**Kick-off: electric tilt-wing cargo aircraft with a clip-on pod and a ground carrier**

Our flight-test group needs a prototype to show cargo flights between company sites. Crews load one pod while the aircraft flies with another. We'll build ten sets a year in our own workshop, which has ordinary metal and wood machines. The same people must be able to repair what gets damaged.

**Flight**
- Payload 907 kg, in boxes of 600 × 400 × 400 mm.
- Vertical take-off and landing on paved ground.
- Take-off mass at most 3,750 kg.
- Range 100 km at 200 km/h. Top speed 400 km/h.
- After losing one propulsion motor or one main supply, it must still land under control from a 30 m hover.
- Touchdown at 2 m/s. Flight and landing loads of 2 g should leave no permanent set.

**Ground**
- Parked with its propellers in any position, the aircraft must fit a bay 16 m wide, 10 m deep and 4.2 m high.
- One person changes the pod in ten minutes, without a crane or lifting by hand.
- The carrier takes the loaded pod up a ramp of 1 in 20.
- A person standing on the ground can shut the aircraft down. Controls are no higher than 2.2 m.

**Supply and surroundings**
- Main system 800 V, to suit our chargers, and 770 kW in the hover.
- Parked outdoors in rain, from -10 to +40 °C.

**Cost**
- Aim for US$1.5 million a set in parts and work, and no more than US$60,000 of special tooling for the type.

Processes and suppliers are open. Please bring load cases and a layout to the first review, and say plainly which targets are at risk.

# The design

**Lift, and what happens when a motor stops**

1. **Weight.** I plan for 3,380 kg at take-off, or 33.2 kN. Cargo is 907 kg of that, and eight battery modules are 8 × 102 = 816 kg. The mean over six propellers is 5.5 kN. The cargo sits ahead of the wing, so I allow 6.3 kN for the most loaded one.

2. **Six propellers.** Four would be simpler. But if one stops, its opposite must stop too, and the last two would need 16.6 kN each. With six, I estimate 9.4 kN at the worst one. That takes 1,620 N m at 1,500 rpm, or 254 kW. The motor gives 275 kW for one minute, and a descent from 30 m at 1 m/s takes half of that.

3. **Diameter 3.2 m.** Ideal power for 6.3 kN is T^1.5/√(2ρA) = 113 kW, and about 138 kW in practice. At 2.4 m it would be about 184 kW, over the motor's continuous 160 kW.

4. **Variable pitch.** At 1,250 rpm the blade moves at 157 m/s at three quarters of its radius. At 200 km/h the air meets it at atan(56/157) = 20°, but the hover setting there is about 15°. A fixed blade would brake, so each hub turns its four blades from -10° to +35° about the hover setting.

**A wing that is also the undercarriage**

5. **Legs under the pylon propellers.** Four propellers stand on pylons, 5.88 m apart across and 4.4 m fore and aft. Their masts run down to sprung castors. Legs on the fuselage would need outriggers of their own to let the carrier through. The price is that the legs tilt with the wing, so the aircraft can only land vertically.

6. **Pylon beams.** These are 6061 boxes of 200 × 220 × 5. At 2 g the mean leg takes 16.6 kN. The loaded aircraft's centre of mass lies an estimated 245 mm ahead of the middle, so a front leg takes 18.4 kN. Just past the root doublers the lever is 1.84 m with the castor trailing outward, so 33.9 kN m / 280 cm³ = 121 MPa. Welded 6061 yields near 115 MPa, so the beams are too weak.

7. **Wing spars.** In the hover, thrust bends the wing in its own plane: 6.3 × 5.26 + 12.6 × 2.6 = 66 kN m at the root. The spars are 545 mm apart, so each carries 121 kN. Two caps of 90 × 6, less their rivet holes, see 126 MPa, and 252 MPa at 2 g. That is too close to 6061's yield of 276 MPa, so the caps are 7075.

8. **Skins.** Moulded carbon would be lighter, but moulds for an 11.7 m wing would break the tooling budget. I use 0.8 mm 5052 sheet, bonded to ribs and stringers and riveted along the spars.

**Turning the wing through 90°**

9. **Two screw jacks on cranks.** The tilt needs 14 kN m. A gear sector of 150 mm radius on each side would see 47 kN at its teeth. The cranks give a lever of 330 mm at both ends of travel, where it is shortest, so each jack pulls 21.2 kN of its rated 30 kN.

10. **Pivots.** If half of 3,750 kg and the jack's pull meet at one bearing, it sees √(18.4² + 21.2²) = 28 kN. The GE35 bearing holds 224 kN static.

**A pod that the carrier can fetch**

11. **Centre frame.** Two booms of 120 × 120 × 4 carry the V-tail and leave the space below free. Tapered doublers inside them bridge the welds that the tail loads most.

12. **Battery in the pod.** A pod change also brings a fresh battery. For 100 km at an assumed lift-to-drag ratio of 8, I need 115 kWh at the propellers, 144 kWh at 80% efficiency, and 26 kWh for two minutes of hover. Eight modules hold 200 kWh. They lie under the rear of the cargo floor to balance the cargo.

13. **Hooks that move unloaded.** A latch that opens under load could drop the pod. Here the carrier lifts the pod 5 mm past its hanging height, and only then do two self-locking shafts swing four hooks clear. Cones catch an error of about 25 mm. The pod's feet can slide 8 mm in their cups, and beyond that the carrier must creep into line.

14. **Carrier.** A scissor lift would have to fold under a belly 480 mm high. Instead the deck stays at 337 mm, and a screw jack at each corner lifts the whole chassis by up to 229 mm.

**Force needed against force given**

| Axis | Needed | Given |
|---|---|---|
| Wing tilt | 14 kN m | 19 kN m |
| Propeller, hover | 1,060 N m | 1,200 N m |
| Flaperon, 400 km/h | about 235 N m at a hinge coefficient of 0.12 | 300 N m |
| Carrier lift, each | 6.4 kN for pod and carrier, about 2,620 kg | 10 kN |
| Steering, with the wheel driven round | 0.75 friction × 6.4 kN × about 40 mm = 190 N m of tyre scrub | 284 N m |
| Carrier drive, 1 in 20 | 1.8 kN with rolling drag | 4 × 200 / 0.225 = 3.6 kN |

**Two supplies that stay apart**

15. Four modules form one 800 V string, port or starboard. Each string feeds one winding of every motor. Twelve shielded cables cross the tilt axis through grommets and keep their length as the wing turns. Coolant circulates only within each propulsion unit and within the pod. An interlock on each side holds its contactors shut only while its hook switches, key and stop button are closed.

**Making ten sets**

- Ribs, frames and brackets: laser-cut aluminium, folded where needed. This needs no special tools.
- Beams and masts: sawn 6061 sections, welded. Important bores are finished after welding.
- Pod panels: 1 mm sheet, pressed and trimmed.
- Nacelles and wing tips: ASA, vacuum-formed over single tools, with 1.5° of draft.
- Blades: laminated maple, carved on the router.
- Pins, cones and sleeves: turned.
- Bought: motors, pitch hubs, inverters, jacks, struts, servos, bearings, battery modules, wheels and electronics.

**Assembly and service**

1. Weld the centre frame, then slide the boom doublers in from the front and bond them.
2. Fit the latches, cones, plugs and avionics.
3. Build the wing in its jig and close its skins.
4. Raise the frame to the wing, then fit the pins and jacks.
5. Bolt on the pylons and struts, then the motors, nacelles and propellers. Fit the fins.
6. Weld the pod and load the modules through its door opening. Close the floor, hang the doors and bed the canopy in adhesive. Then dock the pod and put its four pins in through the shut hooks.
7. Build the carrier, then the second pod and carrier in the same way.

Flaperon servos come out through screwed hatches, and nacelles open in halves. Modules leave by the pod door once the floor panels are up.

**Check against the brief**

- Payload 907 kg: met if spread over the floor, at an estimated 40 MPa, or 80 MPa at 2 g against 115 MPa for welded 6061. All of it on one point would yield the floor.
- Boxes: met for size. The door opening is 1.2 m long, and 0.45 m high at its lowest corner. Only one layer of about ten fits, so the full payload needs 91 kg in each. That is too heavy to lift by hand: such boxes must come off a lift table whose top reaches over the carrier's deck to the pod's floor, and slide in over smooth strips. The strips must be about 4 mm thick, because the floor's screw heads stand 2.75 mm high and would catch a box. How to lay and fix them is still to be worked out. I must also ask whether the boxes can weigh 91 kg, as lighter ones leave the payload short.
- Take-off mass: 3,380 kg estimated of 3,750 kg allowed, to be weighed with the heavier parts named below. The empty aircraft with one pod and one carrier is budgeted at 2,700 kg, but the parts add up to nearer 3,100 kg: 400 kg must be saved, or a higher budget asked for.
- Vertical take-off and landing, range, 200 km/h and 400 km/h: to be tested. At 400 km/h the motors can push with about 960 kW × 0.8 / 111 m/s = 6.9 kN. Drag is already some 4.1 kN at 200 km/h, so it must first be worked out for 400; more power or a cleaner shape may be needed.
- Loss of a motor or supply: to be tested for a motor, missed for a supply. After a supply fails, the other string must pass 770 kW / 800 V = 960 A through a 900 A fuse until the landing, and each motor must give up to 1,060 N m on one winding, which is more than half its one-minute peak of 1,750 N m. For a minute each winding, with its half of the inverter, must give 1,200 N m, which leaves 13% for control, and four modules must give 770 kW from 100 kWh; motors and modules may get heavier. The fuse bears 960 / 900 = 107% of its rating that long, but its curve must be checked at the voltage to which the string sags. After a motor fails, the most loaded maple blades have to prove their strength in bending. The estimated 1,620 N m there leaves only 8% for control, so the thrusts must be worked out with control included, and a stronger motor chosen if they ask for more.
- Touchdown at 2 m/s: to be tested. Over 180 mm of stroke, with the propellers carrying the weight, each strut averages 9.4 kN.
- 2 g without set: missed. I expect about 0.6 mm in the tilt girders and 0.5 mm at the legs. The pylon beams need 8 mm walls, like their posts: at the allowed 3,750 kg that gives 37.6 kN m / 430 cm³ = 87 MPa. The girders need heavier chords, still to be sized; both add mass. Girders, pylon roots, booms and fin roots need a proof load before flight.
- Bay: met, at 14.4 m wide, 8.8 m deep and 3.7 m high, against 16, 10 and 4.2 m.
- Pod change in ten minutes: to be tested. One carrier has no stand to set the old pod down on, so each set has a second carrier with a second pod. The model shows one of each, and the price of the second pair must be counted. Four lifts or descents of 11 s and two latch moves of 2 s take 48 s, and four drives of 7.9 m at 0.5 m/s take 63 s. These 111 s leave eight minutes for steering into line.
- Ramp: met by the table's figures.
- Shutdown from the ground: met, with switches 2.0 m up, under the 2.2 m allowed.
- 800 V: met, at 4 × 200 V a string. The chargers need plugs that fit the pod's roof sockets. 770 kW: to be tested, because the battery modules have no current rating yet. Each string gives 481 A through a plug rated at 800 A, and six motors of 160 kW can take 960 kW.
- Rain and temperature: to be tested. With the air's temperature the canopy moves about 1.6 mm at each end against its frame, and the glazing bed allows 2 mm. In strong sun the tinted sheet gets hotter and may need more, so the bed must be sized for that heat. The carrier's steering gears are open to dirt and still need a cover.
- Ten sets a year: to be checked, because the hours for twenty pods and twenty carriers aren't counted yet. Only the special extrusion for the rear fin spars needs a larger batch, which lasts several years.
- Repair by the same people: the parts made here can be made again on the same machines, but how to replace bonded skins and mend welded beams isn't settled and must be worked out. Bought units are exchanged.
- Cost: not costed, neither the US$1.5 million a set nor the US$60,000 of tooling. Bought units, forming tools and the extrusion die must be priced before release. Sheet skins, maple blades and single-sided forming tools serve it.

**One supply can't yet land it**

The model that follows lacks the motors, inverters and modules that a lost supply asks for, the 8 mm pylon beams, the heavier girder chords, the strips on the pod's floor, and the covers for the carrier's steering gears. Nor does it have a stop for the doors at 75°: the rams' stroke of 230 mm would let them go on to 80°. It can't be released without these.

design.py (build123d, millimetres) builds the pieces and their assembly, and ends with product, the parts list, where each made piece names the folder of its shop programs. Its other words: bodies: what moves as one, the first standing still; joins: how the copies of a body hold; joints: a tree, each at 0 in the pose drawn; stops: copies that meet at the end of a range; loops: pins that close a linkage; couples: gears, screws, belts and cables; cables: drawn only; order: each copy with the way it comes from, and how far; show: about six seconds of the product at work; yearly: how many are made in a year; spec: the ratings, loads, sizes and flows of such a product; drives: what moves each axis; tools: tool points with their payload; balances: it walks, flies, swims or balances. Part 1 of 7:

FILE: design.py
"""Electric tilt-wing aircraft with six propellers, its clip-on pod, and the ground carrier that brings the pod."""

import functools
import math
from bisect import bisect
from collections import defaultdict

from build123d import *


# ---------------------------------------------------------------- sizes
# x runs along the span, y aft, z up; the origin lies on the floor under the centre of thrust.

# Wing, standing upright. An outline is a list of corners (y, z, radius), clockwise.
SKIN = 0.8
BOND, WELD_FIT, PRESS, LEAD = 0.1, 0.1, 0.04, 0.5
TYRE_BANDS, BOX_SCREW = 6, (5, 10)
INSIDE = SKIN + BOND
LOWER_Y = -120
SKIN_END, SKIN_SEAM = 2012, 3015
AEROFOIL = [(LOWER_Y, SKIN_END, 0), (LOWER_Y, 3150, 400), (-68, 3348, 50), (99, 3160, 320), (149, 2725, 1500), (72, 2240, 1500), (2, SKIN_END, 0)]
NOTCH_X, PYLON_X, TIP_RIB_X, TIP_X = 540, 2940, 5300, 5600
SEAM = 0.5  # half the gap between two skins
FRONT_SPAR, REAR_SPAR = 3000, 2455
SPAR_WIDTH, SPAR_CAP_T, SPAR_WEB, SPAR_BEND = 90, 6, 3, 8  # a folded channel between two flat caps
SPAR_FLANGE = SPAR_CAP_T + SPAR_WEB
RIVET, RIVET_HOLE, RIVET_PITCH = (4.8, 9.5, 1.3, 7), 4.9, 280  # blind rivet to ISO 15977: shank, head and its height, and the bulb
NOTCH_TOP = REAR_SPAR - SPAR_WIDTH / 2
WEB_Y, WEB_BOLTS_Y = -10, (-60, 40)
CENTRE_RIBS, OUTER_RIBS = (880, 1440, 2000, 2560), (3320, 3980, 4640)
RIB_T, RIB_BEND, RIB_FLANGE, NOSE_FLANGE = 1, 1, 22, 50
FLAP_SPAR_Z, FLAP_SPAR_L, FLAP_SPAR_BEND = 2090, 2350, 3
STRINGER, STRINGER_T, STRINGER_GAP = 20, 1.2, 5
STRINGERS_Z = [(FRONT_SPAR + REAR_SPAR) / 2 + 95 * (k - 1.5) for k in range(4)]
SPLICE_L, SPLICE_W, SPLICE_T = 340, 170, 8
STRAP_L, STRAP_T, STRAP_BOLT, STRAP_ROWS = 176, 8, (12, 16), (-26, 26)  # under the pylons' posts
NUT_BAR, NUT_BAR_X, NUT_BAR_PITCH = (60, 24, 15), 46, 36
STRAP_BOLTS_X = [s * NUT_BAR_X + k * NUT_BAR_PITCH / 2 for s in (-1, 1) for k in (-1, 1)]
CLEAT, CLEAT_T, CLEAT_L, CLEAT_HOLE = 50, 6, 186, 31
CLIP, CLIP_T, CLIP_L = 30, 2, 67  # between the skins and the ribs that carry pylons, tips and flaperons
BOX_CLIPS_Z, HINGE_CLIPS_Z = [(low + high) / 2 for low, high in zip(STRINGERS_Z, STRINGERS_Z[1:])], (2170, 2265, 2360)  # between the stringers, and on the hinge ribs at the notch
ROOT_RIB_T, LOAD_RIB_T, HINGE_RIB_T, TIP_RIB_T = 20, 8, 10, 8
HATCH_X, HATCH_Z, HATCH_RIM, HATCH_NOTCH = 345, (2100, 2395), (40, 50, 60), (114, 2350)  # over the servos, in the upper skin
NUT_STRIPS, NUT_PITCH, NUT_BLOCK = [(s * 230, z) for s in (-1, 1) for z in (2115, 2375)], 180, (24, 8)
HATCH_SCREWS = [(x + s * NUT_PITCH / 2, z) for x, z in NUT_STRIPS for s in (-1, 1)]
GROMMET = (35, 28, 42, 37.5, 2)  # hole, bore, flange, barb, and their thickness
FITTING_HOLE = 22.3  # for 22 mm panel fittings, IEC 60947-5-1
HARNESS_Z, HARNESS_D, RIB_HOLES_Z, TIP_HOLE_Z, SERVO_HOLE = 2922, 44, (2610, 2840), 2720, (680, -35)  # cable ways
FEEDS_X, LEAD_X, LEAD_Z, DOUBLER, DOUBLER_T = [HARNESS_D * (k - 5.5) for k in range(12)], 3 * HARNESS_D, 2522, (300, 2470, 2640), 2

# Flaperons and their linkage
FLAP_AXIS, FLAP_R, FLAP_ANGLE, FLAP_RIB_T = (-62, 1985), 56, 9.5, 6
FLAP_PLAY, FLAP_CORNER = 1.5, (230, 180)
HINGE_PIN, HINGE_PIN_L, HINGE_BUSH = 16, 40, (16.05, 18, 12, 24, 1)  # bore, outside, length, flange, its thickness
HORN_T, HORN_L, ROD_T, ROD_W, ROD_PIN, ROD_PIN_L = 8, 100, 9.5, 22, 10, 10
ROD_EYE, LINK_SLEEVE = 28, (8.1, HINGE_BUSH[2] + 0.2, 16)  # the sleeve's bore, and its length to the flange and over all
HORN_X = HINGE_RIB_T / 2 + FLAP_PLAY  # from the middle hinge rib to each horn
INNER_FLAP_L = PYLON_X - HORN_X - HORN_T - (NOTCH_X + HINGE_RIB_T + FLAP_PLAY)
OUTER_FLAP_L = TIP_RIB_X - FLAP_PLAY - (PYLON_X + HORN_X + HORN_T)
SERVO_Z, SERVO_D, SERVO_L, SERVO_NOSE, SERVO_BOLTS, ARM_BOLTS, ARM_DOWEL = 2275, 110, 180, 44, 94, 32, 7

# Pylons and legs; y runs out from the wing
POST_W, POST_D, POST_WALL, POST_Y, POST_Z = 200, 100, 8, 195, (2355, SKIN_SEAM)
POST_PAIRS_Z, POST_PITCH, POST_BOLT, POST_SHIM, POST_BAR = (2460, 2910), 120, (16, 16), 2, (30, 20)
POST_BOLTS_Z = [z + s * POST_PITCH / 2 for z in POST_PAIRS_Z for s in (-1, 1)]
DIAPHRAGM_T, DIAPHRAGM_PLAY, POST_WINDOW = 8, 1, (150, 150, 40)  # inside the post, and the way in for the torch
LOAD_RIB_X, LOAD_RIB_PLAY = POST_W / 2 + POST_SHIM, 1.5
SPLICE_BOLTS = (-LOAD_RIB_X - LOAD_RIB_T - CLEAT_HOLE, -HINGE_RIB_T / 2 - CLEAT_HOLE, CLEAT_HOLE, LOAD_RIB_X + LOAD_RIB_T + CLEAT_HOLE)
PYLON_ROOT = POST_Y + POST_D / 2
PYLON_Y, PYLON_SWEEP, FAIRING_T, JOINT_WINDOW = 2200, 27, 0.6, (135, 150, 390)  # the window lays bare the beam's joint with the mast
PYLON_HALF = POST_W / 2 + BOND + FAIRING_T  # the fairing lies on the beam's sides, where it is bonded and riveted
PYLON_SECTION = [(0.3, 0, 0), (PYLON_HALF, 0, 87), (PYLON_HALF, -365, 200), (25, -606, 16), (0.3, -606, 0)]
FAIRING_ROWS, EDGE_STRAP, EDGE_STRAPS_Y, ROOT_DOUBLER = (130, 300), (25, 1900, 3), (35, 380), (180, 240, 3)
BEAM, BEAM_DEPTH, BEAM_CAP_T, BEAM_CAP_TONGUE = (POST_W, 220, 5), 215, 10, (70, 200)  # its side walls run on into those of the post
FORMERS, FORMER_T, FORMER_HOLE, CABLE_DEPTH = (420, 1250, 1930), 3, 405, 62
MAST, MAST_WALL, TIP_MAST_WALL, MAST_R = 100, 6, 4, 12
CASTOR_H, CASTOR_D, CASTOR_W, CASTOR_TRAIL, TIE_RING = 335, 280, 90, 100, (70, 12)
STRUT_D, STRUT_L, STRUT_FLANGE, STRUT_GLAND, STRUT_BOLTS, PISTON_D, STROKE = 87.6, 420, 10, 10, 104, 72, (-30, 150)
CASTOR_RACE, STRUT_MOUTH = CASTOR_H - 16, CASTOR_H + STROKE[1]
LEG_FOOT, LEG_HEM = STRUT_MOUTH + STRUT_GLAND + STRUT_FLANGE, STRUT_MOUTH + 5
FOOT_T, LEG_TOP, LEG_W, LEG_R = 15, 1355, (127, 160), 45
SHIELD_W, SHIELD_R, LEG_FORMERS_Z = 120, 41.5, {"lower": 690, "upper": LEG_TOP - FORMER_T}

# Propulsion units; z runs from the plane of the blades
HUB_Z, TIP_HUB_Z = 3045, 3615
MOTOR_FACE, MOTOR_D, MOTOR_BOLTS, MOTOR_PILOT, MOTOR_PLATE_T = -290, 390, 250, (60, 5), 10
COWL_R, COWL_TOP, STAY_Z = 230, -222, -685
COWL_SHEET, COWL_T, COWL_DRAFT = 4, 2.7, 1.5
COWL_LAND, COWL_PLAY, SEAM_STRAP, SEAM_PITCH, SEAM_TAB_W = 25, 0.5, (46, 4), 26, 24  # a flat land along each seam lies on a strap or on tabs
COWL_SCREW_Z = MOTOR_FACE - MOTOR_PLATE_T / 2
TRAY_Z, TRAY_T, TRAY_BOLTS = -520, 6, (240, 200)
BAFFLE_T, BAFFLE_GAP, BAFFLE_Z, COOLER_Y = 3, 4, STAY_Z + MOTOR_PLATE_T / 2, 180
HUB_SEAT, HUB_FLANGE, HUB_CASE, HUB_CAP = -62, 14, (92, 42), (60, 90)  # diameter and top of the gear case, and of the motor on it
HUB_ARM, HUB_COLLAR, CONING = (62, 98), (76, 20), 1.5  # diameter and reach of each arm; diameter and width of its bearing's collar
HUB_BORE, HUB_SPIGOT, HUB_BOLTS, TRUNNION, PINION_D = 70, 12, 156, (50, 34), 14
FERRULE, FERRULE_LIP, WEIGHT_R, WEIGHT_ARM, WEIGHT = (76, 200), (84, 8), 156, 78, (30, 24)  # a counterweight hangs under each ferrule
SHANK_D, SHANK_END, SHANK_BOND, GRIP_H, BLADE_BOLTS, BLADE_HOLE = 64, 110, 0.2, 41, (134, 178), 10.5
BOOT_START, BOOT_T, BOOT_LAP = 1030, 0.5, 0.08  # the erosion boot on the leading edge
HOVER_PITCH, PITCH_RANGE = 15, [-10, 35]
SPINNER_Z, SPINNER_R, SPINNER_END, SPINNER_T, SPINNER_BOLTS, NECK_D = -68, 220, -208, 1.5, 202, 180
SPINNER_CROWN, SPINNER_WAIST, SPINNER_SLOT, SPINNER_VENT = (128, 50), (-138, 80), (104, 46), 54  # where the dome turns, with its radius there; its openings
# radius, chord, thickness, twist against the grip, and how far the round shank has become an aerofoil
BLADE = [(SHANK_END, 90, 50, 16, 0), (230, 90, 50, 16, 0), (330, 100, 44, 16, 0.6), (440, 126, 37, 15, 0.95), (560, 146, 31, 13, 1), (640, 152, 27, 12, 1),
         (900, 138, 21, 6, 1), (1200, 108, 16, 0, 1), (1450, 74, 11, -3, 1), (1600, 44, 7, -5, 1)]
# z, half width, then y of the widest line and of the inner side, from the propeller's axis
NACELLE = [(1400, 62, 135, 65), (1700, 130, 85, -70), (1950, 184, 40, -230), (2180, 220, 8, -375), (HUB_Z + STAY_Z, COWL_R, 0, -420),
           (2570, COWL_R, 0, -378), (HUB_Z + COWL_SCREW_Z, COWL_R, 0, -265), (HUB_Z + COWL_TOP, 222, 0, -225)]
NACELLE_KEEL = (243, 2280, 9000)  # the outer side is an arc: y and z of its crest, and its radius
KEEL_SCREWS_Z, INNER_SEAM_Z, LOW_STAYS_Z, LOW_STAY = range(1440, 2701, 180), 2430, {"Waist": 1950, "Foot": 1520}, (16, 4, 24)  # a stay's tab: width, thickness, height
# On the side toward the wing, cooling air goes in over the baffle, and out under it, above the pylon
NACELLE_MOUTH = [(54, 1300, 0), (54, 1550, 0), (14, 1640, 0), (-18, 1730, 0), (-322, 2188, 250), (-333, 2345, 30), (-440, 2345, 0), (-440, 1300, 0)]
NACELLE_INLET = [(-440, 2510, 0), (-345, 2510, 30), (-232, 2715, 30), (-440, 2715, 0)]
# z, then y of the lower edge, lower crown, upper crown and upper edge, then x of the crowns and of the tip
TIP = [(1650, -120, -120, -102, -102, 5580, 5590), (2012, -120, -120, 4, 4, 5620, 5720), (2300, -120, -120, 95, 78, 5620, 5790),
       (2540, -120, -122, 160, 119, 5610, 5830), (2780, -120, -150, 216, 136, TIP_X, 5848), (TIP_HUB_Z + STAY_Z, -120, -COWL_R, COWL_R, 126, TIP_X, 5848),
       (3170, -116, -COWL_R, COWL_R, 104, TIP_X, 5842), (TIP_HUB_Z + COWL_SCREW_Z, -84, -COWL_R, COWL_R, 72, TIP_X, 5834), (TIP_HUB_Z + COWL_TOP, -58, -222, 222, 52, TIP_X, 5824)]
TIP_LEAN = math.degrees(math.atan2(-(TIP[0][2] + TIP[0][3]) / 2, TIP[-1][0] - TIP[0][0]))  # the halves part in a plane, from the trailing edge to the propeller's axis
# The cooler's duct stands out of the lower half as a box, and ends in a step. Rows: z, y of its front, and how far the section has become the box
DUCT_FRONT, DUCT_FLAT, DUCT_SIDES = -280, 122, (-172, 192)
DUCT = [(TIP[0][0], DUCT_FRONT, 0), (2575, DUCT_FRONT, 0), (2605, DUCT_FRONT, 0.1), (2735, DUCT_FRONT, 0.92), (2765, DUCT_FRONT, 1), (2990, DUCT_FRONT, 1), (3160, -243, 1),
        (TIP_HUB_Z + COWL_SCREW_Z, -COWL_R, 0.15), (TIP[-1][0], -222, 0)]
TIP_WINDOWS = [(0, 3056, 264, 148, 26), (0, 2662, 176, 108, 12), *[(s * 122, 2666, 52, 100, 18) for s in (-1, 1)]]  # seen square to the parting: x from the axis, z, width, height, corner
TIP_LIGHT_Z, TIP_LIGHT, LIGHT_STUD = 3160, (76, 32), 20
TIP_STUBS_Z, TIP_SCREWS_Z, TIP_SEAM_Z = (2560, 2860), range(1810, 3211, 280), range(2330, 3291, 320)
TIP_LAND = [(TIP[0][0], 2, 0.9), (2300, COWL_LAND, 0.85), (2900, COWL_LAND, 0.5), (TIP[-1][0], COWL_LAND, 0.5)]  # z, width of the seam's land, and fullness of the curve into it

# Centre frame, tilt drive and pod coupling
PIVOT, CRANK, EAR_TOP = (180, 2560), 330, 2760  # behind the upper skin; the crank's eye lies so far ahead of it and under it
BOOM, BOOM_WALL, BOOM_X, BOOM_END, BOOM_CAP_T, TIES_Y = 120, 4, 150, 4900, 3, (2200, 3900, 4300)
BOOM_DOUBLER, BOOM_DOUBLER_Y = (100, 25, 4), (250, 550, 1050, 1800)  # width, width at the tips, thickness; where its tapers begin and end
CROSS, CROSS_WALL, CROSS_L, CROSS_Z, MIDDLE_BEAM_Y = 80, 5, 840, 1890, -330
BOOM_Z = CROSS_Z + (CROSS + BOOM) / 2
BOOM_FOOT, BOOM_TOP, BOOM_GAP = BOOM_Z - BOOM / 2, BOOM_Z + BOOM / 2, 2 * BOOM_X - BOOM
HOOK_X, HOOK_Y, HOOK_T, HOOK_DROP, POD_PIN, RING_T = 340, (-750, 250), 10, 85, 20, 15
LATCH_D, LATCH_FLAT, LATCH_BUSH, LATCH_EARS, LATCH_PIN, LATCH_PIN_D, SWITCH_AT = 25, 8.5, (25.05, 28, 16.5, 35, 1.5), 116, 81, 8, (-36, -20)
SWITCH_PROUD = LATCH_BUSH[4] - 0.3  # a hook switch stands out of its beam, nearly as far as the bush that stops the hook
HOOK_BEAM_Y, BEAM_FOOT = (HOOK_Y[0] + (RING_T + CROSS) / 2, HOOK_Y[1] - (RING_T + CROSS) / 2), CROSS_Z - CROSS / 2
BOOM_START = HOOK_BEAM_Y[0] - CROSS / 2
CONE_D, CONE_L, CONE_TIP, CONE_SHANK, CONE_PLAY, CONE_FUNNEL, CONE_SLOT, KEY_HOLE = 44, 72, (3, 40), 36, 1, 8, 6, 20
PLUG_X, PLUG_W, PLUG_EARS, PLUG_TOP, POD_DROP, OVER_TRAVEL = 130, 60, 90, 1815, 105, 5
MOUNT_X, MOUNT_GAP, MOUNT_T, MOUNT_R, MOUNT_TOP, BRIDGE_T = HOOK_X, 76, 8, 45, 2650, 6
CHORD, TRUSS_POST, CROSS_TUBE, BRACE = (25, 25, 4), (40, 25, 4), (25, 25, 2), (20, 3)  # hollow sections, and a round tube
MAIN_CHORD, TRUSS_BAR, GUSSET_T = (*CHORD[:2], 6), CHORD[:2], 6  # a thick-walled section and a solid bar, where the jack's pull bends the girders
GIRDER_TOP, GIRDER_NOSE, GIRDER_KNEE, CABANE_TOP, POSTS_Y = 2185, 45, -220, 2595, (365, 700)
NODES_Y, NODE_GAP, CROSS_TUBES_Y, SWAY_Z, SWAY_X = range(-315, 336, 130), 14, (-185, 65, 315), 2500, (30, 104)
BRIDGE_Y = POSTS_Y[0] - TRUSS_POST[0] / 2 - BRIDGE_T
TILT_BEARING, CRANK_BUSH, SPACER_D, PIN_CAP, PIN_THREAD = (35, 55, 25), (25.05, 28, 21.5, 35, 1.5), 44, (48, 5), 23
RETAINER, RETAINER_T, RETAINER_BOLTS = (49, 92), 2, 78
TILT_JACK, TILT_JACK_L, CLEVIS = (680, PIVOT[1] - CRANK), 790, (46, 26, 100)  # its trunnion; the clevis' width, gap and throat
JOURNAL, JOURNAL_BOLTS = (30, 50, 84, 6), 68  # trunnion, seat, flange and its thickness
SCOOP_W, SCOOP_Z, SCOOP_Y, SCOOP_R, SCOOP_T, DIVIDER_T = 530, (1895, 2150), (-1130, -330), 90, 1.5, 6
SCOOP_BOW, SCOOP_BOW_R, SCOOP_BOW_TOP = (25, 2), 100, 2186
SHELF_T, SHELF_Y, SCOOP_SCREWS_Y, SCOOP_SCREW_Z = 5, (-1080, -548), (-1000, -565), 2005
# Bought boxes: width, length and height; a foot and a row of sockets stand out on each side of the width
FOOT, UNIT_T, SOCKET_L = 12, 5, 14
COMPUTER, COMPUTERS_AT = (150, 110, 55), [(x, -860) for x in (-130, 0, 130)]
PROBE_Y, ANTENNA_Y, AERIAL_BOLTS = -1055, 2600, 80
POWER_SHELF, POWER_SHELF_T, SWITCHES_Y, SWITCH_Z = (-220, 320, 1300, 1750), 6, (1350, 1460, 1570, 1680), 2000
LANE_X, BACKUP, BACKUP_Y, BOARD_COVER, BOARD_COVER_T, BOARD_Y = 118, (130, 190, 55), 1645, (86, 132, 70), 3, 1420
TRAY_UNIT, POWER_BOX_Y = (TRAY_BOLTS[0] - 2 * FOOT, TRAY_BOLTS[1] + 20), 850
INVERTER, COOLER, POWER_BOX, CONTACTOR_BOX = (*TRAY_UNIT, 110), (*TRAY_UNIT, 100), (*TRAY_UNIT, 110), (*TRAY_UNIT, 100)
BOARD, BOARD_HOLES, STANDOFF = (100, 70, 1.6), (90, 60), 8
BOARD_PLUGS = {"supply": (-22, -26), "contactor": (22, -26), "first loop": (-22, 26), "second loop": (22, 26)}

# V-tail; in a fin, x runs out along it and z through it
FIN_ROOT, DIHEDRAL, FIN_SPAN, FIN_T = (275, 2018), 28, 1742, 0.6
FIN_HINGE_Y, FIN_SWEEP, FIN_GAP = 4400, 14, 27
FIN_REAR, FIN_SHOULDER, FIN_ANGLES, FIN_RADII = 21.2, (500, 85), (4, 11), (200, 11)
FIN_RIB_T = 6
FIN_RIBS = {"root": (0, 16), **{name: (x, x + FIN_RIB_T) for name, x in (("first", 300), ("second", 590), ("middle", 880), ("outer", 1310), ("tip", FIN_SPAN - FIN_RIB_T))}}
FIN_SPAR, REAR_FIN_SPAR, REAR_FIN_SPAR_Y = (40, 60, 5), (30, 40, 2.5), -55
SADDLE_T, SADDLE_H, SADDLE_BOLTS = 20, 166, 136
RUDDER_R, RUDDER_ANGLE, RUDDER, RUDDER_RIB_T, RUDDER_HUB_T, RUDDER_SPACER, BRACKET_T = 22, 7, (246, 1752), 12, 15, 16, 8
TAIL_SERVO_X, TAIL_SERVO, TAIL_SERVO_BOLTS, RUDDER_SHAFT, RUDDER_PIN = 230, (78, 180), 62, 24, 6

# Pod. Its side seam, clockwise from the nose: y, z, and how far the middle stands out beyond it
POD_X, POD_FRAME_T, POD_RIM, PANEL_T, CANOPY_SHEET, CANOPY_T = 580, 3, 45, 1, 4, 3.4  # walls
POD_INSIDE = POD_X - POD_FRAME_T
POD_LINE = [(-3620, 945, 140), (-3530, 1035, 110), (-3350, 1120, 90), (-2900, 1290, 85), (-2340, 1470, 85), (-1630, 1625, 80), (-1180, 1685, 68),
            (-570, 1712, 60), (70, 1710, 55), (550, 1645, 50), (900, 1520, 45), (1100, 1385, 45), (1150, 1250, 45), (1060, 1030, 40), (850, 800, 35),
            (500, 610, 30), (0, 530, 30), (-800, 510, 30), (-1700, 525, 30), (-2400, 570, 35), (-2950, 640, 50), (-3350, 740, 85), (-3545, 840, 135)]
# y, how far the side stands out beyond the seam, and the height of its widest line
POD_SIDE = [(-3600, 14, 940), (-3500, 58, 950), (-3300, 108, 975), (-2900, 178, 1030), (-2340, 243, 1095), (-1630, 295, 1150), (-570, 325, 1195),
            (70, 320, 1225), (550, 295, 1255), (850, 245, 1262), (1050, 150, 1262), (1130, 45, 1262)]
# Where each panel between the side frames begins: y, on the upper (1) or the lower (-1) run
POD_PANELS = {"canopy": (-3590, 1), "roof": (-1470, 1), "tail": (700, 1), "rear belly": (850, -1), "front belly": (-1200, -1), "bumper": (-3350, -1)}
BAND_SECTIONS = {"bumper": 16, "tail": 13, "canopy": 33}
CANOPY_SUNK, CANOPY_BLEND, BUMPER_END, BUMPER_TOP, BUMPER_SEAT_TOP = 2.5, (0.01, 0.025), -3330, 1116, 970  # the bumper laps over the canopy
CANOPY_GAP, LEDGE, LEDGE_DROP, BOW_W, BOW_T, ROOF_SEAL_T, ROOF_SEAL_LAP = 3, 15, 11, 35, 2, 3, 22
DOOR_Y, PANEL_GAP, HANDLE, HANDLE_AT, WAIST_BEAD = (-2050, -600), 1.5, (200, 26), (-1320, 1135), (16, 2.5)
DOOR_HINGE, DOOR_HINGES_Y, HINGE_W, HINGE_L, DOOR_OPEN = (590, 1735), (-1150, -790), 20, 38, 75
DOOR_GAP, DOOR_POST, DOOR_SEAL, DOOR_SEAL_T = 3.5, 30, (8, 28), 5  # the seal lies so far inside the door's edge
LOCK, LOCKS_Z, LOCK_SCREWS, BOLT_D, BOLT_THROW = (110, 40, 36), {"lower": 780, "upper": 1400}, [(-85, -30), (-85, 30)], 12, 22
RAM_ANCHOR, RAM_PIN, RAM_W, RAM_EYE, DOOR_LUG_T, DOOR_RIB = (400, 1645), (560, 1330), 40, 10, 8, 45
RING_Y, NOSE_RING_T, RING_RIM, RING_HEAD = (-2200, *HOOK_Y), 6, 30, 1610
CHEEK_W, CHEEK_T, CHEEK_BOLTS_Z = 60, 5, (1660, 1700)
SOCKET, SOCKET_BOLTS_Z, SPINE, ROOF_BRACE, SIDE_BRACE, BRACE_Z = (70, CROSS), (1670, 1715), (60, 140, 6), (40, 40, 3), (40, RING_RIM, 3), 1665
SILL_Z, KEEL, KEEL_X, KEEL_Y, BEARER = 620, (40, 80, 3), 516, (-2220, 480), (40, 60, 3)
DOCK_Y, POD_FOOT = -580, (40, 20, 24)  # the middle between its feet; their diameter, that of the tip, and the length of the cone
# The battery lies under the cargo floor, in the rear four of its six bays: so the aircraft balances on its wing, both empty and loaded.
FLOOR_X, FLOOR_Y, BAY, FLOOR_T, FLOOR_LIP, FLOOR_BEAM, LASHING, GASKET_T, SQUEEZE = 532, -770, 417, 3, 50, (40, 40, 3), (40, 16), 2, 0.3
CELLS, CELLS_X, CELL_STEP, CELL_FOOT, CELL_BOLTS, CELL_RAIL = (452, 372, 335), 252, (60, 74), 12, (476, 320), (20, 15)
CASE_X, CASE_H, CASE_T, CASE_BEND, CASE_FLANGE = 508, 342, 2, 5, 20
DISCONNECT, DISCONNECT_PLUG, DISCONNECT_Z, BURST_VENTS_Z = (130, 90, 60), (70, 56, 45), 930, (780, 860)
TAIL_DECK_Z, TAIL_DECK_END, TAIL_DECK_T, CONTACTOR_BOX_AT, POD_COOLER_AT = 930, 960, 3, (120, 695), (350, 695)
VENTS_X, VENT_W, VENTS = [100 * (k - 4.5) for k in range(10)], 50, {"tail": (1146, 100), "rear belly": (680, 170)}  # air in and air out: y and length

# Carrier, about its own middle
CARRIER_AT, CARRIER_YAW = (-20, -8480), 1
CARRIER_RUN = DOCK_Y - CARRIER_AT[1]
AXLE_Y, STEER_X, LIFT = 1940, 1380, 229
AXLE, AXLE_Z = (240, 100, 5), 185
RAIL, RAIL_X, RAIL_L, LOWER_RAIL, CORNER_LEAD_Y = (80, 100, 5), 290, 5500, (80, AXLE[1], 4), 1765
RAIL_Z = AXLE_Z + AXLE[1] / 2
DECK_Z = RAIL_Z + RAIL[1]
JOIST, OUTRIGGER, OUTRIGGER_END, OUTRIGGERS_Y, JOISTS_Y = (60, 60, 6), (60, 60, 3), 790, (-1590, -790, 0, 790, 1590), (-2720, -790, 790, 2720)
DECK_T, DECK_BEND, END_BEND, DECK_W, DECK_L, END_W, END_Y, BEVEL, NOSE_BEVEL, SKIRT = 1.5, 4, 2, 1600, 3260, 680, 2780, 90, 190, 95
DECK_SCREWS_Y, DECK_SLOT, END_SCREWS_Y, JOIST_SCREW_X, LOCATOR_AT, LOCATOR = (-1450, 0, 1450), 2.5, (1750, 2600), 165, (440, 790), (70, 20)
CUP, CUP_FLOOR, CUP_SEAT = (36, 62), 12, (12, 5.5)  # a foot of the pod slides to within 8 of its middle, and the cones do the rest
PANEL_Y, PANEL_W, PANEL_Z, PANEL_SHEET, DECK_WASHER = 620, 400, 285, 3, (6.4, 40, 1.5)
PAN, PAN_T = (2 * RAIL_X - RAIL[0], 1480), 5
PACK, PACK_AT, CONTROLLER, CONTROLLER_AT, CARRIER_BOARD_AT = (680, 400, 90), (0, -350), (300, 220, 70), (-60, 300), (160, 300)
# A corner, about its steering axis; x runs outward
TOWER_X, TOWER_FRONT, TOWER_BACK, TOWER_T, TOWER_BOLTS_X, TOWER_BOLTS_Z = -360, -318, -405, 12, (-770, -610, -450), (162, 208)
TOWER_FOOT, TOWER_EAR, AXLE_END, CHEEK_HOLES = 125, (-468, 665), -412, [(-505, 285, 76), (-447, 410, 40)]
TOWER_SHIM, NUT_PLATE_T, CARRIAGE_RIB_T, CARRIAGE_W, CARRIAGE_RIB_H = 1.5, 15, 15, 280, 30  # the width between the ribs, and their height over the gear
GUIDE_EAR = (-255, 120, 60)  # of the guide plate, along each rib: x and y of its tip, and y of its root
TOWER_GAP = AXLE[0] + 2 * TOWER_SHIM
GUIDE_D, GUIDE_END, GUIDE_Y, GUIDE_BUSH, GUIDE_BOLTS, STOP_T = 40, 30, 90, (60, 154, 96, 13), 78, 10
PLATE_T, CARRIAGE_Z, CARRIAGE_R, SLIDE_Z = 20, 615, 235, 505
CARRIAGE_TOP, SLIDE_TOP, JACK_FOOT = CARRIAGE_Z + PLATE_T, SLIDE_Z + PLATE_T, TOWER_FOOT + PLATE_T
TOWER_TOP = SLIDE_TOP + GUIDE_BUSH[3] + STOP_T
TOWER_SCREWS = [(x, TOWER_TOP + PLATE_T / 2) for x in (-422, -456)]
JACK_GEAR, JACK_BOLTS, JACK_SCREW, JACK_HEAD = (84, 108, 80), (62, 84), 24, (36, 30)
JACK_WORM_Y, LIFT_MOTOR, LIFT_MOTOR_END, LIFT_LEAD_X = 32, (80, 170), -622, -665  # the motor lies in the axle beam
STEER_MODULE, STEER_TEETH, PINION_TEETH, STEER_BACKLASH, GEAR_Z = 4, 118, 18, 0.3, 555
GEAR_HUB, GEAR_RIM, GEAR_SPOKES, GEAR_SPOKE_W = 250, 420, 6, 20  # the spokes run between these two diameters
PINION_X = -STEER_MODULE * (STEER_TEETH + PINION_TEETH) / 2
SLEW, SLEW_BOLTS, STEER_SHAFT, STEER_FLAT, STEER_BOLTS = (115, 176, 240), (145, 210), 20, 8, (40, 80)
STEER_GEAR, STEER_HEAD, STEER_MOTOR = (64, -50, 40), 62, (60, 150)  # diameter and ends of the planetary stages; the bevel head; frame and length of the motor
FORK_X, FORK_W, FORK_TOP_T, FORK_CHEEK_T, FORK_HOLE_X = 20, 240, 15, 8, -25
FORK_TOP = GEAR_Z - FORK_TOP_T
TYRE_D, TYRE_W, TYRE_X, RIM_D, WHEEL_FACE, WHEEL_BOLTS, DRIVE_SPIGOT, DRIVE_BOLTS = 450, 150, 120, 260, 150, 125, 152, 198
DRUM_D, DRUM_H, DRUM_T, DRUM_TURN, DRUM_GAP, DRUM_BOLTS, LID_T = 440, 30, 1.5, 359.8, 0.5, 400, 6
DRIVER, DRIVERS_AT, GUARD, GUARD_Y, GUARD_D = (150, 120, 45), [(-75, 0), (75, 0)], (330, 70, 30), 110, 10
SENSOR, SENSOR_AT, SENSOR_BOLTS, SENSOR_POST, SENSOR_POST_Y = (90, 90, 105), (-350, 255, 580), 60, (40, 40, 3), 205

PITCH = {3: 0.5, 5: 0.8, 6: 1, 8: 1.25, 10: 1.5, 12: 1.75, 16: 2}
CLEAR = {3: 3.4, 5: 5.5, 6: 6.6, 8: 9, 10: 11, 12: 13.5}
X, Y, Z = Vector(1, 0, 0), Vector(0, 1, 0), Vector(0, 0, 1)
UP = (Align.CENTER, Align.CENTER, Align.MIN)
DOWN = (Align.CENTER, Align.CENTER, Align.MAX)
BOTH = (-1, 1)


# ---------------------------------------------------------------- features that many pieces share
def sin(angle):
    return math.sin(math.radians(angle))


def cos(angle):
    return math.cos(math.radians(angle))


def tan(angle):
    return math.tan(math.radians(angle))


def circle(d, count, start=0):
    """Points on a bolt circle."""
    return [(d / 2 * cos(start + 360 * k / count), d / 2 * sin(start + 360 * k / count)) for k in range(count)]


def feet(size):
    """The four screw holes of a bought box."""
    return grid(size[0] + 2 * FOOT, size[1] - 20)


def grid(width, length):
    """The corners of a centred rectangle."""
    return [(i * width / 2, j * length / 2) for i in BOTH for j in BOTH]


def holes(points, along, d, depth):
    """Drills from each point."""
    with Locations(*[Plane(p, z_dir=along) for p in points]):
        Cylinder(d / 2, depth, align=UP, mode=Mode.SUBTRACT)


def tapped(points, along, d, depth):
    """Blind threads, drilled three pitches deeper."""
    holes(points, along, d, depth)
    holes(points, along, d - PITCH[d], depth + 3 * PITCH[d])


def lead_ins(points, along, d, size=LEAD):
    """Chamfers the mouth of a bore at each point."""
    with Locations(*[Plane(p, z_dir=along) for p in points]):
        Cone(d / 2 + size, d / 2, size, align=UP, mode=Mode.SUBTRACT)


def bores(points, d):
    """Round holes in the open sketch."""
    with Locations(*points):
        Circle(d / 2, mode=Mode.SUBTRACT)


def windows(points, width, height, corner):
    """Windows with round corners in the open sketch."""
    with Locations(*points):
        RectangleRounded(width, height, corner, mode=Mode.SUBTRACT)


def area(u0, u1, v0, v1):
    """A rectangle between four lines."""
    return Face(Wire.make_polygon([(min(u0, u1), min(v0, v1)), (max(u0, u1), min(v0, v1)), (max(u0, u1), max(v0, v1)), (min(u0, u1), max(v0, v1))]))


def upright(face):
    """The face with its normal along +z."""
    return face if face.normal_at().Z > 0 else -face


def trace(corners, inset=0.0):
    """Lines and arcs through corners (u, v, radius), moved to their right by inset."""
    points = [Vector(u, v) for u, v, _ in corners]
    ways = [(b - a).normalized() for a, b in zip(points, points[1:])]
    rights = [way.cross(Z) for way in ways]
    here, edges = points[0] + rights[0] * inset, []
    for k in range(1, len(corners) - 1):
        turn = math.atan2(-ways[k - 1].cross(ways[k]).Z, ways[k - 1].dot(ways[k]))
        radius, half = math.copysign(corners[k][2], turn), (rights[k - 1] + rights[k]).normalized()
        if not radius:
            edges.append(Edge.make_line(here, here := points[k] + half * (inset / math.cos(turn / 2))))
            continue
        centre = points[k] + half * (radius / math.cos(turn / 2))
        start, middle, end = (centre - way * (radius - inset) for way in (rights[k - 1], half, rights[k]))
        edges += [Edge.make_line(here, start), Edge.make_three_point_arc(start, middle, end)]
        here = end
    return [*edges, Edge.make_line(here, points[-1] + rights[-1] * inset)]


def closed(edges):
    """The face inside a run of edges and the line between its ends."""
    return upright(Face(Wire([*edges, Edge.make_line(edges[-1] @ 1, edges[0] @ 0)])))


def outline(corners):
    """The face inside corners (u, v, radius) that run all round."""
    (u0, v0, _), (u1, v1, _) = corners[0], corners[-1]
    start = ((u0 + u1) / 2, (v0 + v1) / 2, 0)
    return upright(Face(Wire(trace([start, *corners, start]))).clean())


def between(outer, inner):
    """The section of a sheet between two runs of edges."""
    return upright(Face(Wire([*outer, Edge.make_line(outer[-1] @ 1, inner[-1] @ 1), *inner, Edge.make_line(inner[0] @ 0, outer[0] @ 0)])))


def sheet(corners, t):
    """The section of a bent sheet that lies to the right of its corners."""
    return between(trace(corners), trace(corners, t))


def flange(plane, a, b, angle, radius, t, shape):
    """Bends the sheet that lies on plane, along its edge a to b, toward the plane's normal; the sheet is on the left of that edge.
    shape is the flat beyond the bend: a length, or corners (along the edge, away from it). Gives the flat's plane: x along the edge, -y away from it."""
    a, b = plane.from_local_coords(a), plane.from_local_coords(b)
    along, length = (b - a).normalized(), (b - a).length
    root, axis = Plane(a, along, plane.z_dir), Axis(a + plane.z_dir * (radius + t), -along)
    revolve(Face(Wire.make_polygon([a, b, b + plane.z_dir * t, a + plane.z_dir * t])), axis, angle)
    flat = Plane(Vertex(a).rotate(axis, angle).center(), along, root.z_dir.rotate(Axis((0, 0, 0), -along), angle))
    corners = shape if isinstance(shape, list) else [(0, 0), (length, 0), (length, shape), (0, shape)]
    extrude(flat * upright(Face(Wire.make_polygon([(u, -v) for u, v in corners]))), t)
    return flat


def box_section(w, h, wall, r=0):
    """A hollow section."""
    with BuildSketch() as section:
        for less, mode in ((0, Mode.ADD), (wall, Mode.SUBTRACT)):
            if r > less:
                RectangleRounded(w - 2 * less, h - 2 * less, r - less, mode=mode)
            else:
                Rectangle(w - 2 * less, h - 2 * less, mode=mode)
    return section.sketch


def turned(profile):
    """Revolves points (radius, z) about z."""
    revolve(Plane.XZ * Face(Wire.make_polygon(profile)), Axis.Z)


def lofted(sections, ruled=False):
    """Adds a loft through closed wires."""
    add(Solid.make_loft(sections, ruled))


def bays(stations, count):
    """Runs of so many steps, each beginning where the last one ends."""
    return [stations[k:k + count + 1] for k in range(0, len(stations) - 1, count)]


def smooth(rows, at):
    """The row at a place between rows, on curves that never overshoot them."""
    k = min(max(bisect([row[0] for row in rows], at) - 1, 0), len(rows) - 2)
    rate = lambda i, c: (rows[i + 1][c] - rows[i][c]) / (rows[i + 1][0] - rows[i][0])

    def slope(i, c):
        p, q = rate(max(i - 1, 0), c), rate(min(i, len(rows) - 2), c)
        return 2 * p * q / (p + q) if p * q > 0 else 0

    h = rows[k + 1][0] - rows[k][0]
    t = (at - rows[k][0]) / h
    return [(1 + 2 * t) * (1 - t) ** 2 * rows[k][c] + t * (1 - t) ** 2 * h * slope(k, c) + t * t * (3 - 2 * t) * rows[k + 1][c] + t * t * (t - 1) * h * slope(k + 1, c)
            for c in range(1, len(rows[0]))]


def bezier(spans, v):
    """The point at v on a run of cubic spans, each of four points."""
    k = min(max(int(v), 0), len(spans) - 1)
    t = v - k
    return sum((Vector(p) * w for p, w in zip(spans[k], ((1 - t) ** 3, 3 * t * (1 - t) ** 2, 3 * t * t * (1 - t), t ** 3))), Vector())


def even(points, start, end, count):
    """Stations from start to end, at which the list points(u) has moved on by equal steps."""
    fine = [start + (end - start) * k / 200 for k in range(201)]
    rows, run = [points(u) for u in fine], [0]
    for a, b in zip(rows, rows[1:]):
        run.append(run[-1] + sum((q - p).length for p, q in zip(a, b)))
    return [smooth(list(zip(run, fine)), run[-1] * k / count)[0] for k in range(count + 1)]


class Skin:
    """A sculpted sheet. surface(u, v) is its outside; sections stand square to axis(u) at the stations u, and v runs over the spans.
    pull is the way that it bulges; at the ends named in flush the inner face ends at the same x as the outer one. It lies sunk under the surface.
    A loft runs over bay stations, or over all."""

    def __init__(self, surface, axis, stations, spans, pull, wall, flush=(), sunk=0, bay=None):
        self.surface, self.axis, self.stations, self.spans, self.wall, self.flush, self.sunk = surface, axis, stations, spans, wall, flush, sunk
        self.bay = bay or len(stations)
        self.pull, self.side = pull, math.copysign(1, self.normal(stations[len(stations) // 2], spans / 2).dot(pull))

    def across(self, u, v):
        return (self.surface(u, v + 1e-4) - self.surface(u, v - 1e-4)) / 2e-4

    def normal(self, u, v):
        return self.across(u, v).cross(self.surface(u + 0.01, v) - self.surface(u - 0.01, v)).normalized()

    def plane(self, u, v):
        """The plane that touches the outside there."""
        return Plane(self.surface(u, v), self.across(u, v), self.normal(u, v) * self.side)

    def section(self, u, depth):
        """The edges at u that lie depth under the outside."""
        axis, edges = self.axis(u), []

        def point(v):
            normal, way = self.normal(u, v) * self.side, self.across(u, v)
            flat = normal - axis * normal.dot(axis)
            move = flat * (-depth / flat.length ** 2)
            return self.surface(u, v) + (move - way * (move.X / way.X) if v in self.flush else move)

        for k in range(self.spans):
            ends = [self.across(u, k + 2e-4) / 4, self.across(u, k + 1 - 2e-4) / 4]
            edges.append(Edge.make_spline([point(k + i / 4) for i in range(5)], ends, parameters=list(range(5)), scale=False))
        return edges

    def wires(self):
        pairs = [(self.section(u, self.sunk), self.section(u, self.sunk + self.wall)) for u in self.stations]
        return [Wire([*a, Edge.make_line(a[-1] @ 1, b[-1] @ 1), *b, Edge.make_line(b[0] @ 0, a[0] @ 0)]) for a, b in pairs]


def mirrored(piece, plane=Plane.YZ):
    with BuildPart() as other:
        add(piece)
        mirror(about=plane, mode=Mode.REPLACE)
    return other.part


def handed(plane, s):
    """The plane (1), or its image (-1) on a mirrored piece."""
    return Plane(*(Vector(s * v.X, v.Y, v.Z) for v in (plane.origin, plane.x_dir, plane.z_dir)))


def gear_outline(module, teeth, backlash, helix=0.0):
    """Involute teeth of 20 degrees as a hob leaves them, with a tooth on +x; module is measured across the axis."""
    normal, pressure = module * cos(helix), math.atan(tan(20) / cos(helix))
    pitch = module * teeth / 2
    base, tip, root = pitch * math.cos(pressure), pitch + normal, pitch - 1.25 * normal
    involute = lambda a: math.tan(a) - a
    blend = lambda r: normal * (0.1 + 4 / teeth) * max(1 - (r - root) / (0.6 * normal), 0) ** 3 / r
    half = lambda r: (math.pi * module / 2 - backlash) / (2 * pitch) + involute(pressure) - involute(math.acos(min(base / r, 1))) + blend(r)
    at = lambda r, a: Vector(r * math.cos(a), r * math.sin(a))
    radii, edges = [root + normal * h for h in (0, 0.12, 0.4, 0.9, 1.55, 2.25)], []
    for k in range(teeth):
        a, b = 2 * math.pi * k / teeth, 2 * math.pi * (k + 1) / teeth
        edges += [Edge.make_spline([at(r, a - half(r)) for r in radii]), Edge.make_three_point_arc(at(tip, a - half(tip)), at(tip, a), at(tip, a + half(tip))),
                  Edge.make_spline([at(r, a + half(r)) for r in radii[::-1]]), Edge.make_three_point_arc(at(root, a + half(root)), at(root, (a + b) / 2), at(root, b - half(root)))]
    return Wire(edges)


# ---------------------------------------------------------------- wing
@functools.cache
def aerofoil(inset):
    return closed(trace(AEROFOIL, inset))


def wing_band(z0, z1, inset=INSIDE, y0=-200):
    """The room inside the skin between two heights."""
    return upright(aerofoil(inset).intersect(area(y0, 200, z0, z1)).faces()[0])


def skin_plane(side, x, z):
    """A plane on the outside of the lower (-1) or upper (1) skin."""
    edge, point = max(((edge, point) for edge in trace(AEROFOIL) for point in edge.find_intersection_points(Edge.make_line((-200, z), (200, z)))), key=lambda hit: side * hit[1].X)
    way = edge.tangent_at(point)
    return Plane((x, point.X, z), X, (0, -way.Y, way.X))


@functools.cache
def flange_plane(side, z):
    return skin_plane(side, 0, z)


def strap_planes(spars, sides, middles, xs=STRAP_BOLTS_X):
    """A plane on the skin at each bolt of the straps about these middles."""
    return [Plane(flange_plane(side, z).location * Pos(middle + x, row)) for z in spars for side in sides for middle in middles for x in xs for row in STRAP_ROWS]


SPARS, SPLICES_X = (REAR_SPAR, FRONT_SPAR), (-PYLON_X, PYLON_X)
WEBS = ((REAR_SPAR + SPAR_WEB / 2, 1), (FRONT_SPAR - SPAR_WEB / 2, -1))  # the faces that look into the wing's box, and their way
WEB_HOLES = [(s * SERVO_HOLE[0], SERVO_HOLE[1], WEBS[0][0]) for s in BOTH]
CENTRE_SPAR_BOLTS = [s * x for s in BOTH for x in (*[PYLON_X + x for x in SPLICE_BOLTS[:2]], *[MOUNT_X + k * (ROOT_RIB_T / 2 + CLEAT_HOLE) for k in BOTH])]
OUTER_L = TIP_RIB_X - PYLON_X
OUTER_SPAR_BOLTS = [s * (OUTER_L / 2 - x) for s in BOTH for x in SPLICE_BOLTS[2:]]
PANEL_L, OUTER_X = {"Centre": 2 * PYLON_X, "Outer": OUTER_L}, PYLON_X + OUTER_L / 2
RIVETS_X = {"Centre": [s * x for s in BOTH for x in range(MOUNT_X + 120, PYLON_X, RIVET_PITCH)], "Outer": [RIVET_PITCH * (k - 3.5) for k in range(8)]}
CHANNELS = {"rear": (REAR_SPAR, -1), "front": (FRONT_SPAR, 1)}  # the spar of each, and the way that it opens


def rivet_planes(kind, spars, sides, middle=0):
    """A plane on the skin at each rivet of a panel; they go through skin and cap, one row through the channel too, and keep the bonds from peeling."""
    return strap_planes(spars, sides, [middle], RIVETS_X[kind])


def make_spar_channel(kind, name):
    (z, way), half, t = CHANNELS[name], PANEL_L[kind] / 2, SPAR_WEB
    bolts, leads = CENTRE_SPAR_BOLTS if kind == "Centre" else OUTER_SPAR_BOLTS, kind == "Centre" and z == REAR_SPAR
    cleats = [s * (NOTCH_X + HINGE_RIB_T + CLEAT_HOLE) for s in BOTH if leads]

    def corner(side, rise, radius):
        skin = flange_plane(side, z)
        return skin.origin.Y - (INSIDE + SPAR_CAP_T + skin.z_dir.Z * rise) / skin.z_dir.Y, z + rise, radius

    tip, back, bend = way * (SPAR_WIDTH / 2 - 2), -way * t / 2, SPAR_BEND + t
    with BuildPart() as piece:
        extrude(Plane.YZ * sheet([corner(way, tip, 0), corner(way, back, bend), corner(-way, back, bend), corner(-way, tip, 0)], t), half, both=True)
        holes([(x, y, z + back) for x in bolts + cleats for y in WEB_BOLTS_Y], Z * way, CLEAR[10], t)
        pierced(strap_planes([z], BOTH, (-half, half)), STRAP_BOLT[0] + 0.5, 2 * SPAR_FLANGE)
        pierced(rivet_planes(kind, [z], BOTH), RIVET_HOLE, 2 * SPAR_FLANGE)
        if leads:
            holes(WEB_HOLES, -Z, GROMMET[0], SPAR_WEB)
    return piece.part


def make_spar_cap(kind):
    half = PANEL_L[kind] / 2
    with BuildPart() as piece:
        with BuildSketch():
            Rectangle(2 * half, SPAR_WIDTH)
            bores([(s * (half - x), row) for s in BOTH for x in STRAP_BOLTS_X[2:] for row in STRAP_ROWS], STRAP_BOLT[0])
            bores([(x, row) for x in RIVETS_X[kind] for row in STRAP_ROWS], RIVET_HOLE)
        extrude(amount=SPAR_CAP_T / 2, both=True)
    return piece.part


def drilled_strip(length, width, t, points, d):
    with BuildPart() as piece:
        with BuildSketch():
            RectangleRounded(length, width, 6)
            bores(points, d)
        extrude(amount=t)
    return piece.part

def make_flange_strap():
    """It lies on the skin and joins two spars' flanges; the holes are reamed through strap and flange together."""
    return drilled_strip(STRAP_L, SPAR_WIDTH, STRAP_T, [(x, row) for x in STRAP_BOLTS_X for row in STRAP_ROWS], STRAP_BOLT[0])


def make_strap_nut_bar():
    return drilled_strip(*NUT_BAR, circle(NUT_BAR_PITCH, 2), 10)


def make_strap_packing():
    return drilled_strip(*NUT_BAR[:2], SPAR_WEB, circle(NUT_BAR_PITCH, 2), STRAP_BOLT[0] + 0.5)


STRINGER_ENDS = {"Centre": (MOUNT_X + ROOT_RIB_T / 2, PYLON_X - LOAD_RIB_X - LOAD_RIB_T), "Outer": (PYLON_X + LOAD_RIB_X + LOAD_RIB_T, TIP_RIB_X)}


def stringer(start, end):
    """An angle with its corner on the x axis. Between two of them the skin bears 30 MPa of shear without buckling."""
    with BuildPart() as piece:
        with BuildSketch(Plane.YZ):
            add([area(0, STRINGER, 0, STRINGER_T), area(0, STRINGER_T, 0, STRINGER)])
        extrude(amount=(end - start) / 2 - STRINGER_GAP, both=True)
    return piece.part


def make_centre_stringer():
    return stringer(*STRINGER_ENDS["Centre"])


def make_outer_stringer():
    return stringer(*STRINGER_ENDS["Outer"])


def make_splice_plate():
    with BuildPart() as piece:
        with BuildSketch():
            RectangleRounded(SPLICE_L, SPLICE_W, 15)
            bores([(x, y - WEB_Y) for x in SPLICE_BOLTS for y in WEB_BOLTS_Y], CLEAR[10])
        extrude(amount=SPLICE_T)
    return piece.part


def make_cleat():
    """An angle with its corner on the y axis and its legs along +x and +z."""
    with BuildPart() as piece:
        with BuildSketch(Plane.XZ):
            add([area(0, CLEAT, 0, CLEAT_T), area(0, CLEAT_T, 0, CLEAT)])
        extrude(amount=CLEAT_L / 2, both=True)
        holes([(CLEAT_HOLE, y - WEB_Y, CLEAT_T) for y in WEB_BOLTS_Y], -Z, CLEAR[10], CLEAT_T)
        holes([(CLEAT_T, y - WEB_Y, CLEAT_HOLE) for y in WEB_BOLTS_Y], -X, CLEAR[10], CLEAT_T)
    return piece.part


def make_shear_clip():
    """An angle that lies like the cleat. Bonded between two stringers, it leads a rib's load into the skin, past the spars' thin webs."""
    with BuildPart() as piece:
        with BuildSketch(Plane.XZ):
            add([area(0, CLIP, 0, CLIP_T), area(0, CLIP_T, 0, CLIP)])
        extrude(amount=CLIP_L / 2, both=True)
    return piece.part


def make_nut_block():
    with BuildPart() as piece:
        with BuildSketch():
            RectangleRounded(NUT_BLOCK[0], NUT_BLOCK[0], 2)
            bores([(0, 0)], 5)
        extrude(amount=-NUT_BLOCK[1])
    return piece.part


def make_nut_strip():
    with BuildPart() as piece:
        with BuildSketch():
            RectangleRounded(NUT_PITCH + NUT_BLOCK[0], NUT_BLOCK[0], 2)
            bores(circle(NUT_PITCH, 2), 5)
        extrude(amount=-NUT_BLOCK[1])
    return piece.part


RIB_SET = RIB_T + RIB_BEND  # from a flange's face to where its bend begins
RIB_TAB = (-101, 83)
RIB_FOOT = LOWER_Y + INSIDE + RIB_SET
SPAR_CLEAR = SPAR_WIDTH / 2 + 1


def rib_flange(a, b):
    flange(Plane.YZ, a, b, 90, RIB_BEND, RIB_T, RIB_FLANGE - RIB_SET)


def make_nose_rib():
    tab, low = FRONT_SPAR + SPAR_WEB / 2 + RIB_SET, FRONT_SPAR + SPAR_CLEAR
    with BuildPart() as piece:
        with BuildSketch(Plane.YZ):
            add([wing_band(low, 3400), area(*RIB_TAB, tab, low)])
            add(area(LOWER_Y, RIB_FOOT, low, low + NOSE_FLANGE + 3), mode=Mode.SUBTRACT)
            bores([(-12, 3130)], 130)
        extrude(amount=RIB_T)
        rib_flange((RIB_TAB[0], tab), (RIB_TAB[1], tab))
        rib_flange((RIB_FOOT, low + NOSE_FLANGE), (RIB_FOOT, low))
    return piece.part


def make_middle_rib():
    """The stringers lie in its notches, and a flange between each pair of them is bonded to the skin."""
    low, high, notch = REAR_SPAR + SPAR_CLEAR, FRONT_SPAR - SPAR_CLEAR, STRINGER / 2 + 4
    rear, front = REAR_SPAR + SPAR_WEB / 2 + RIB_SET, FRONT_SPAR - SPAR_WEB / 2 - RIB_SET
    marks = [low, *[z + s * notch for z in STRINGERS_Z for s in BOTH], high]
    edge = {s: [Vector(flange_plane(s, z).origin.Y - s * (INSIDE + RIB_SET) / abs(flange_plane(s, z).z_dir.Y), z) for z in marks[::s]] for s in BOTH}
    corners = []
    for s, (start, end) in ((1, (rear, front)), (-1, (front, rear))):
        tab, deep = RIB_TAB[s > 0], X * (-s * (STRINGER + 2))
        notches = [p for a, b in zip(edge[s][1::2], edge[s][2::2]) for p in (a, a + deep, b + deep, b)]
        corners += [(tab, start), (tab, edge[s][0].Y), edge[s][0], *notches, edge[s][-1], (tab, edge[s][-1].Y), (tab, end)]
    with BuildPart() as piece:
        with BuildSketch(Plane.YZ):
            Polygon(*corners, align=None)
            bores([(0, z) for z in RIB_HOLES_Z], 140)
        extrude(amount=RIB_T)
        rib_flange((RIB_TAB[0], rear), (RIB_TAB[1], rear))
        rib_flange((RIB_TAB[1], front), (RIB_TAB[0], front))
        for s in BOTH:
            for a, b in zip(edge[s][2::4], edge[s][3::4]):
                rib_flange(a, b)
    return piece.part


CRANK_EYE = (PIVOT[0] - CRANK, PIVOT[1] - CRANK)


def cleat_holes(under=0):
    """Where the cleats inside the wing's box are bolted to a rib."""
    return [(y, z + up * (under + CLEAT_HOLE)) for y in WEB_BOLTS_Y for z, up in WEBS]


def make_root_rib():
    """Its ear stands out through the upper skin and holds the tilt bearing (seat 55 M7); from there a crank reaches round the rear spar to the jack."""
    (rear, _), (front, _), (y, z), (eye_y, eye_z) = *WEBS, PIVOT, CRANK_EYE
    low, under, over = REAR_SPAR + SPAR_CLEAR, NOTCH_TOP - 15, eye_z + 32
    crank = [(60, low, 0), (60, EAR_TOP, 0), (125, EAR_TOP, 0), (y + 108, z + 10, 120), (y + 60, over, 130), (eye_y + CLEVIS[2] - 8, over, 30), (eye_y - 4, eye_z - 49, 33),
             (eye_y - 49, eye_z + 4, 33), (0, under, 60), (108, under, 15), (126, low, 8)]
    with BuildPart() as piece:
        with BuildSketch(Plane.YZ):
            add([wing_band(low, FRONT_SPAR - SPAR_CLEAR), area(*RIB_TAB, rear, front), outline(crank)])
            windows([(-10, RIB_HOLES_Z[0])], 130, 140, 40)
            windows([(5, RIB_HOLES_Z[1])], 170, 170, 50)
            bores([PIVOT], TILT_BEARING[1])
            bores(shifted(circle(RETAINER_BOLTS, 4, 45), PIVOT), 5)
            bores([CRANK_EYE], CRANK_BUSH[1])
            bores(cleat_holes(), CLEAR[10])
        extrude(amount=ROOT_RIB_T / 2, both=True)
        lead_ins([(ROOT_RIB_T / 2, *PIVOT)], -X, TILT_BEARING[1])
        lead_ins([(ROOT_RIB_T / 2, *CRANK_EYE)], -X, CRANK_BUSH[1])
    return piece.part


def make_tail_rib():
    high, tab = REAR_SPAR - SPAR_CLEAR, REAR_SPAR - SPAR_WEB / 2 - RIB_SET
    with BuildPart() as piece:
        with BuildSketch(Plane.YZ):
            add([wing_band(FLAP_SPAR_Z, high, y0=RIB_FOOT), area(*RIB_TAB, high, tab)])
            bores([(-22, SERVO_Z)], 130)
        extrude(amount=RIB_T)
        rib_flange((RIB_TAB[1], tab), (RIB_TAB[0], tab))
        rib_flange((RIB_FOOT, high), (RIB_FOOT, FLAP_SPAR_Z))
    return piece.part


def make_flap_spar():
    (y1, z1, _), (y0, z0, _) = AEROFOIL[-2:]
    slope = (y1 - y0) / (z1 - z0)
    upper = lambda z: y0 + slope * (z - z0) - INSIDE * math.hypot(1, slope)
    lower, end, bend = LOWER_Y + INSIDE, FLAP_SPAR_Z - 30, FLAP_SPAR_BEND + RIB_T
    with BuildPart() as piece:
        corners = [(lower, end, 0), (lower, FLAP_SPAR_Z, bend), (upper(FLAP_SPAR_Z), FLAP_SPAR_Z, bend), (upper(end), end, 0)]
        extrude(Plane.YZ * sheet(corners, RIB_T), FLAP_SPAR_L / 2, both=True)
    return piece.part


def make_load_rib():
    """Its lugs stand out through both skins and take the pylons; the spars pass through it, and cleats tie it to their webs. The servo leaves by the slot, with its arm."""
    room, (rear, front) = SPAR_WIDTH / 2 + LOAD_RIB_PLAY, (z + up * (SPLICE_T + LOAD_RIB_PLAY) for z, up in WEBS)
    with BuildPart() as piece:
        with BuildSketch(Plane.YZ):
            add(outline([(-PYLON_ROOT, POST_Z[0], 12), (-PYLON_ROOT, POST_Z[1], 12), (PYLON_ROOT, POST_Z[1], 12), (PYLON_ROOT, POST_Z[0], 12)]))
            add(wing_band(SERVO_Z - 70, POST_Z[0]))
            add([wing_band(z - room, z + room, INSIDE - LOAD_RIB_PLAY) for z in SPARS], mode=Mode.SUBTRACT)
            add(area(WEB_Y - CLEAT_L / 2, WEB_Y + CLEAT_L / 2, rear, front))
            windows([(0, sum(SPARS) / 2)], 200, 370, 70)
            with Locations((FLAP_AXIS[0] + 100, SERVO_Z)):
                SlotCenterToCenter(200, SERVO_NOSE + 0.4, mode=Mode.SUBTRACT)
            bores([(s * POST_Y, z) for s in BOTH for z in POST_BOLTS_Z], POST_BOLT[0])
            bores(cleat_holes(SPLICE_T), CLEAR[10])
            bores([(FLAP_AXIS[0] + u, SERVO_Z + v) for u, v in circle(SERVO_BOLTS, 4, 45)], CLEAR[8])
        extrude(amount=LOAD_RIB_T / 2, both=True)
    return piece.part


HINGE_RIB_HOLES = [(-47, SERVO_Z), (-42, 2150)]


def make_hinge_rib():
    top = REAR_SPAR - SPAR_WEB / 2
    with BuildPart() as piece:
        with BuildSketch(Plane.YZ):
            add([wing_band(SKIN_END + 20, NOTCH_TOP - 1), area(*RIB_TAB, NOTCH_TOP - 1, top)])
            add(outline([(FLAP_AXIS[0] + u, FLAP_AXIS[1] + v, r) for u, v, r in ((-55, 50, 0), (55, 50, 0), (25, -30, 25), (-25, -30, 25))]))
            bores([FLAP_AXIS], HINGE_PIN - PRESS)
            bores(HINGE_RIB_HOLES, 90)
            bores([(y, top - CLEAT_HOLE) for y in WEB_BOLTS_Y], CLEAR[10])
        extrude(amount=HINGE_RIB_T / 2, both=True)
    return piece.part
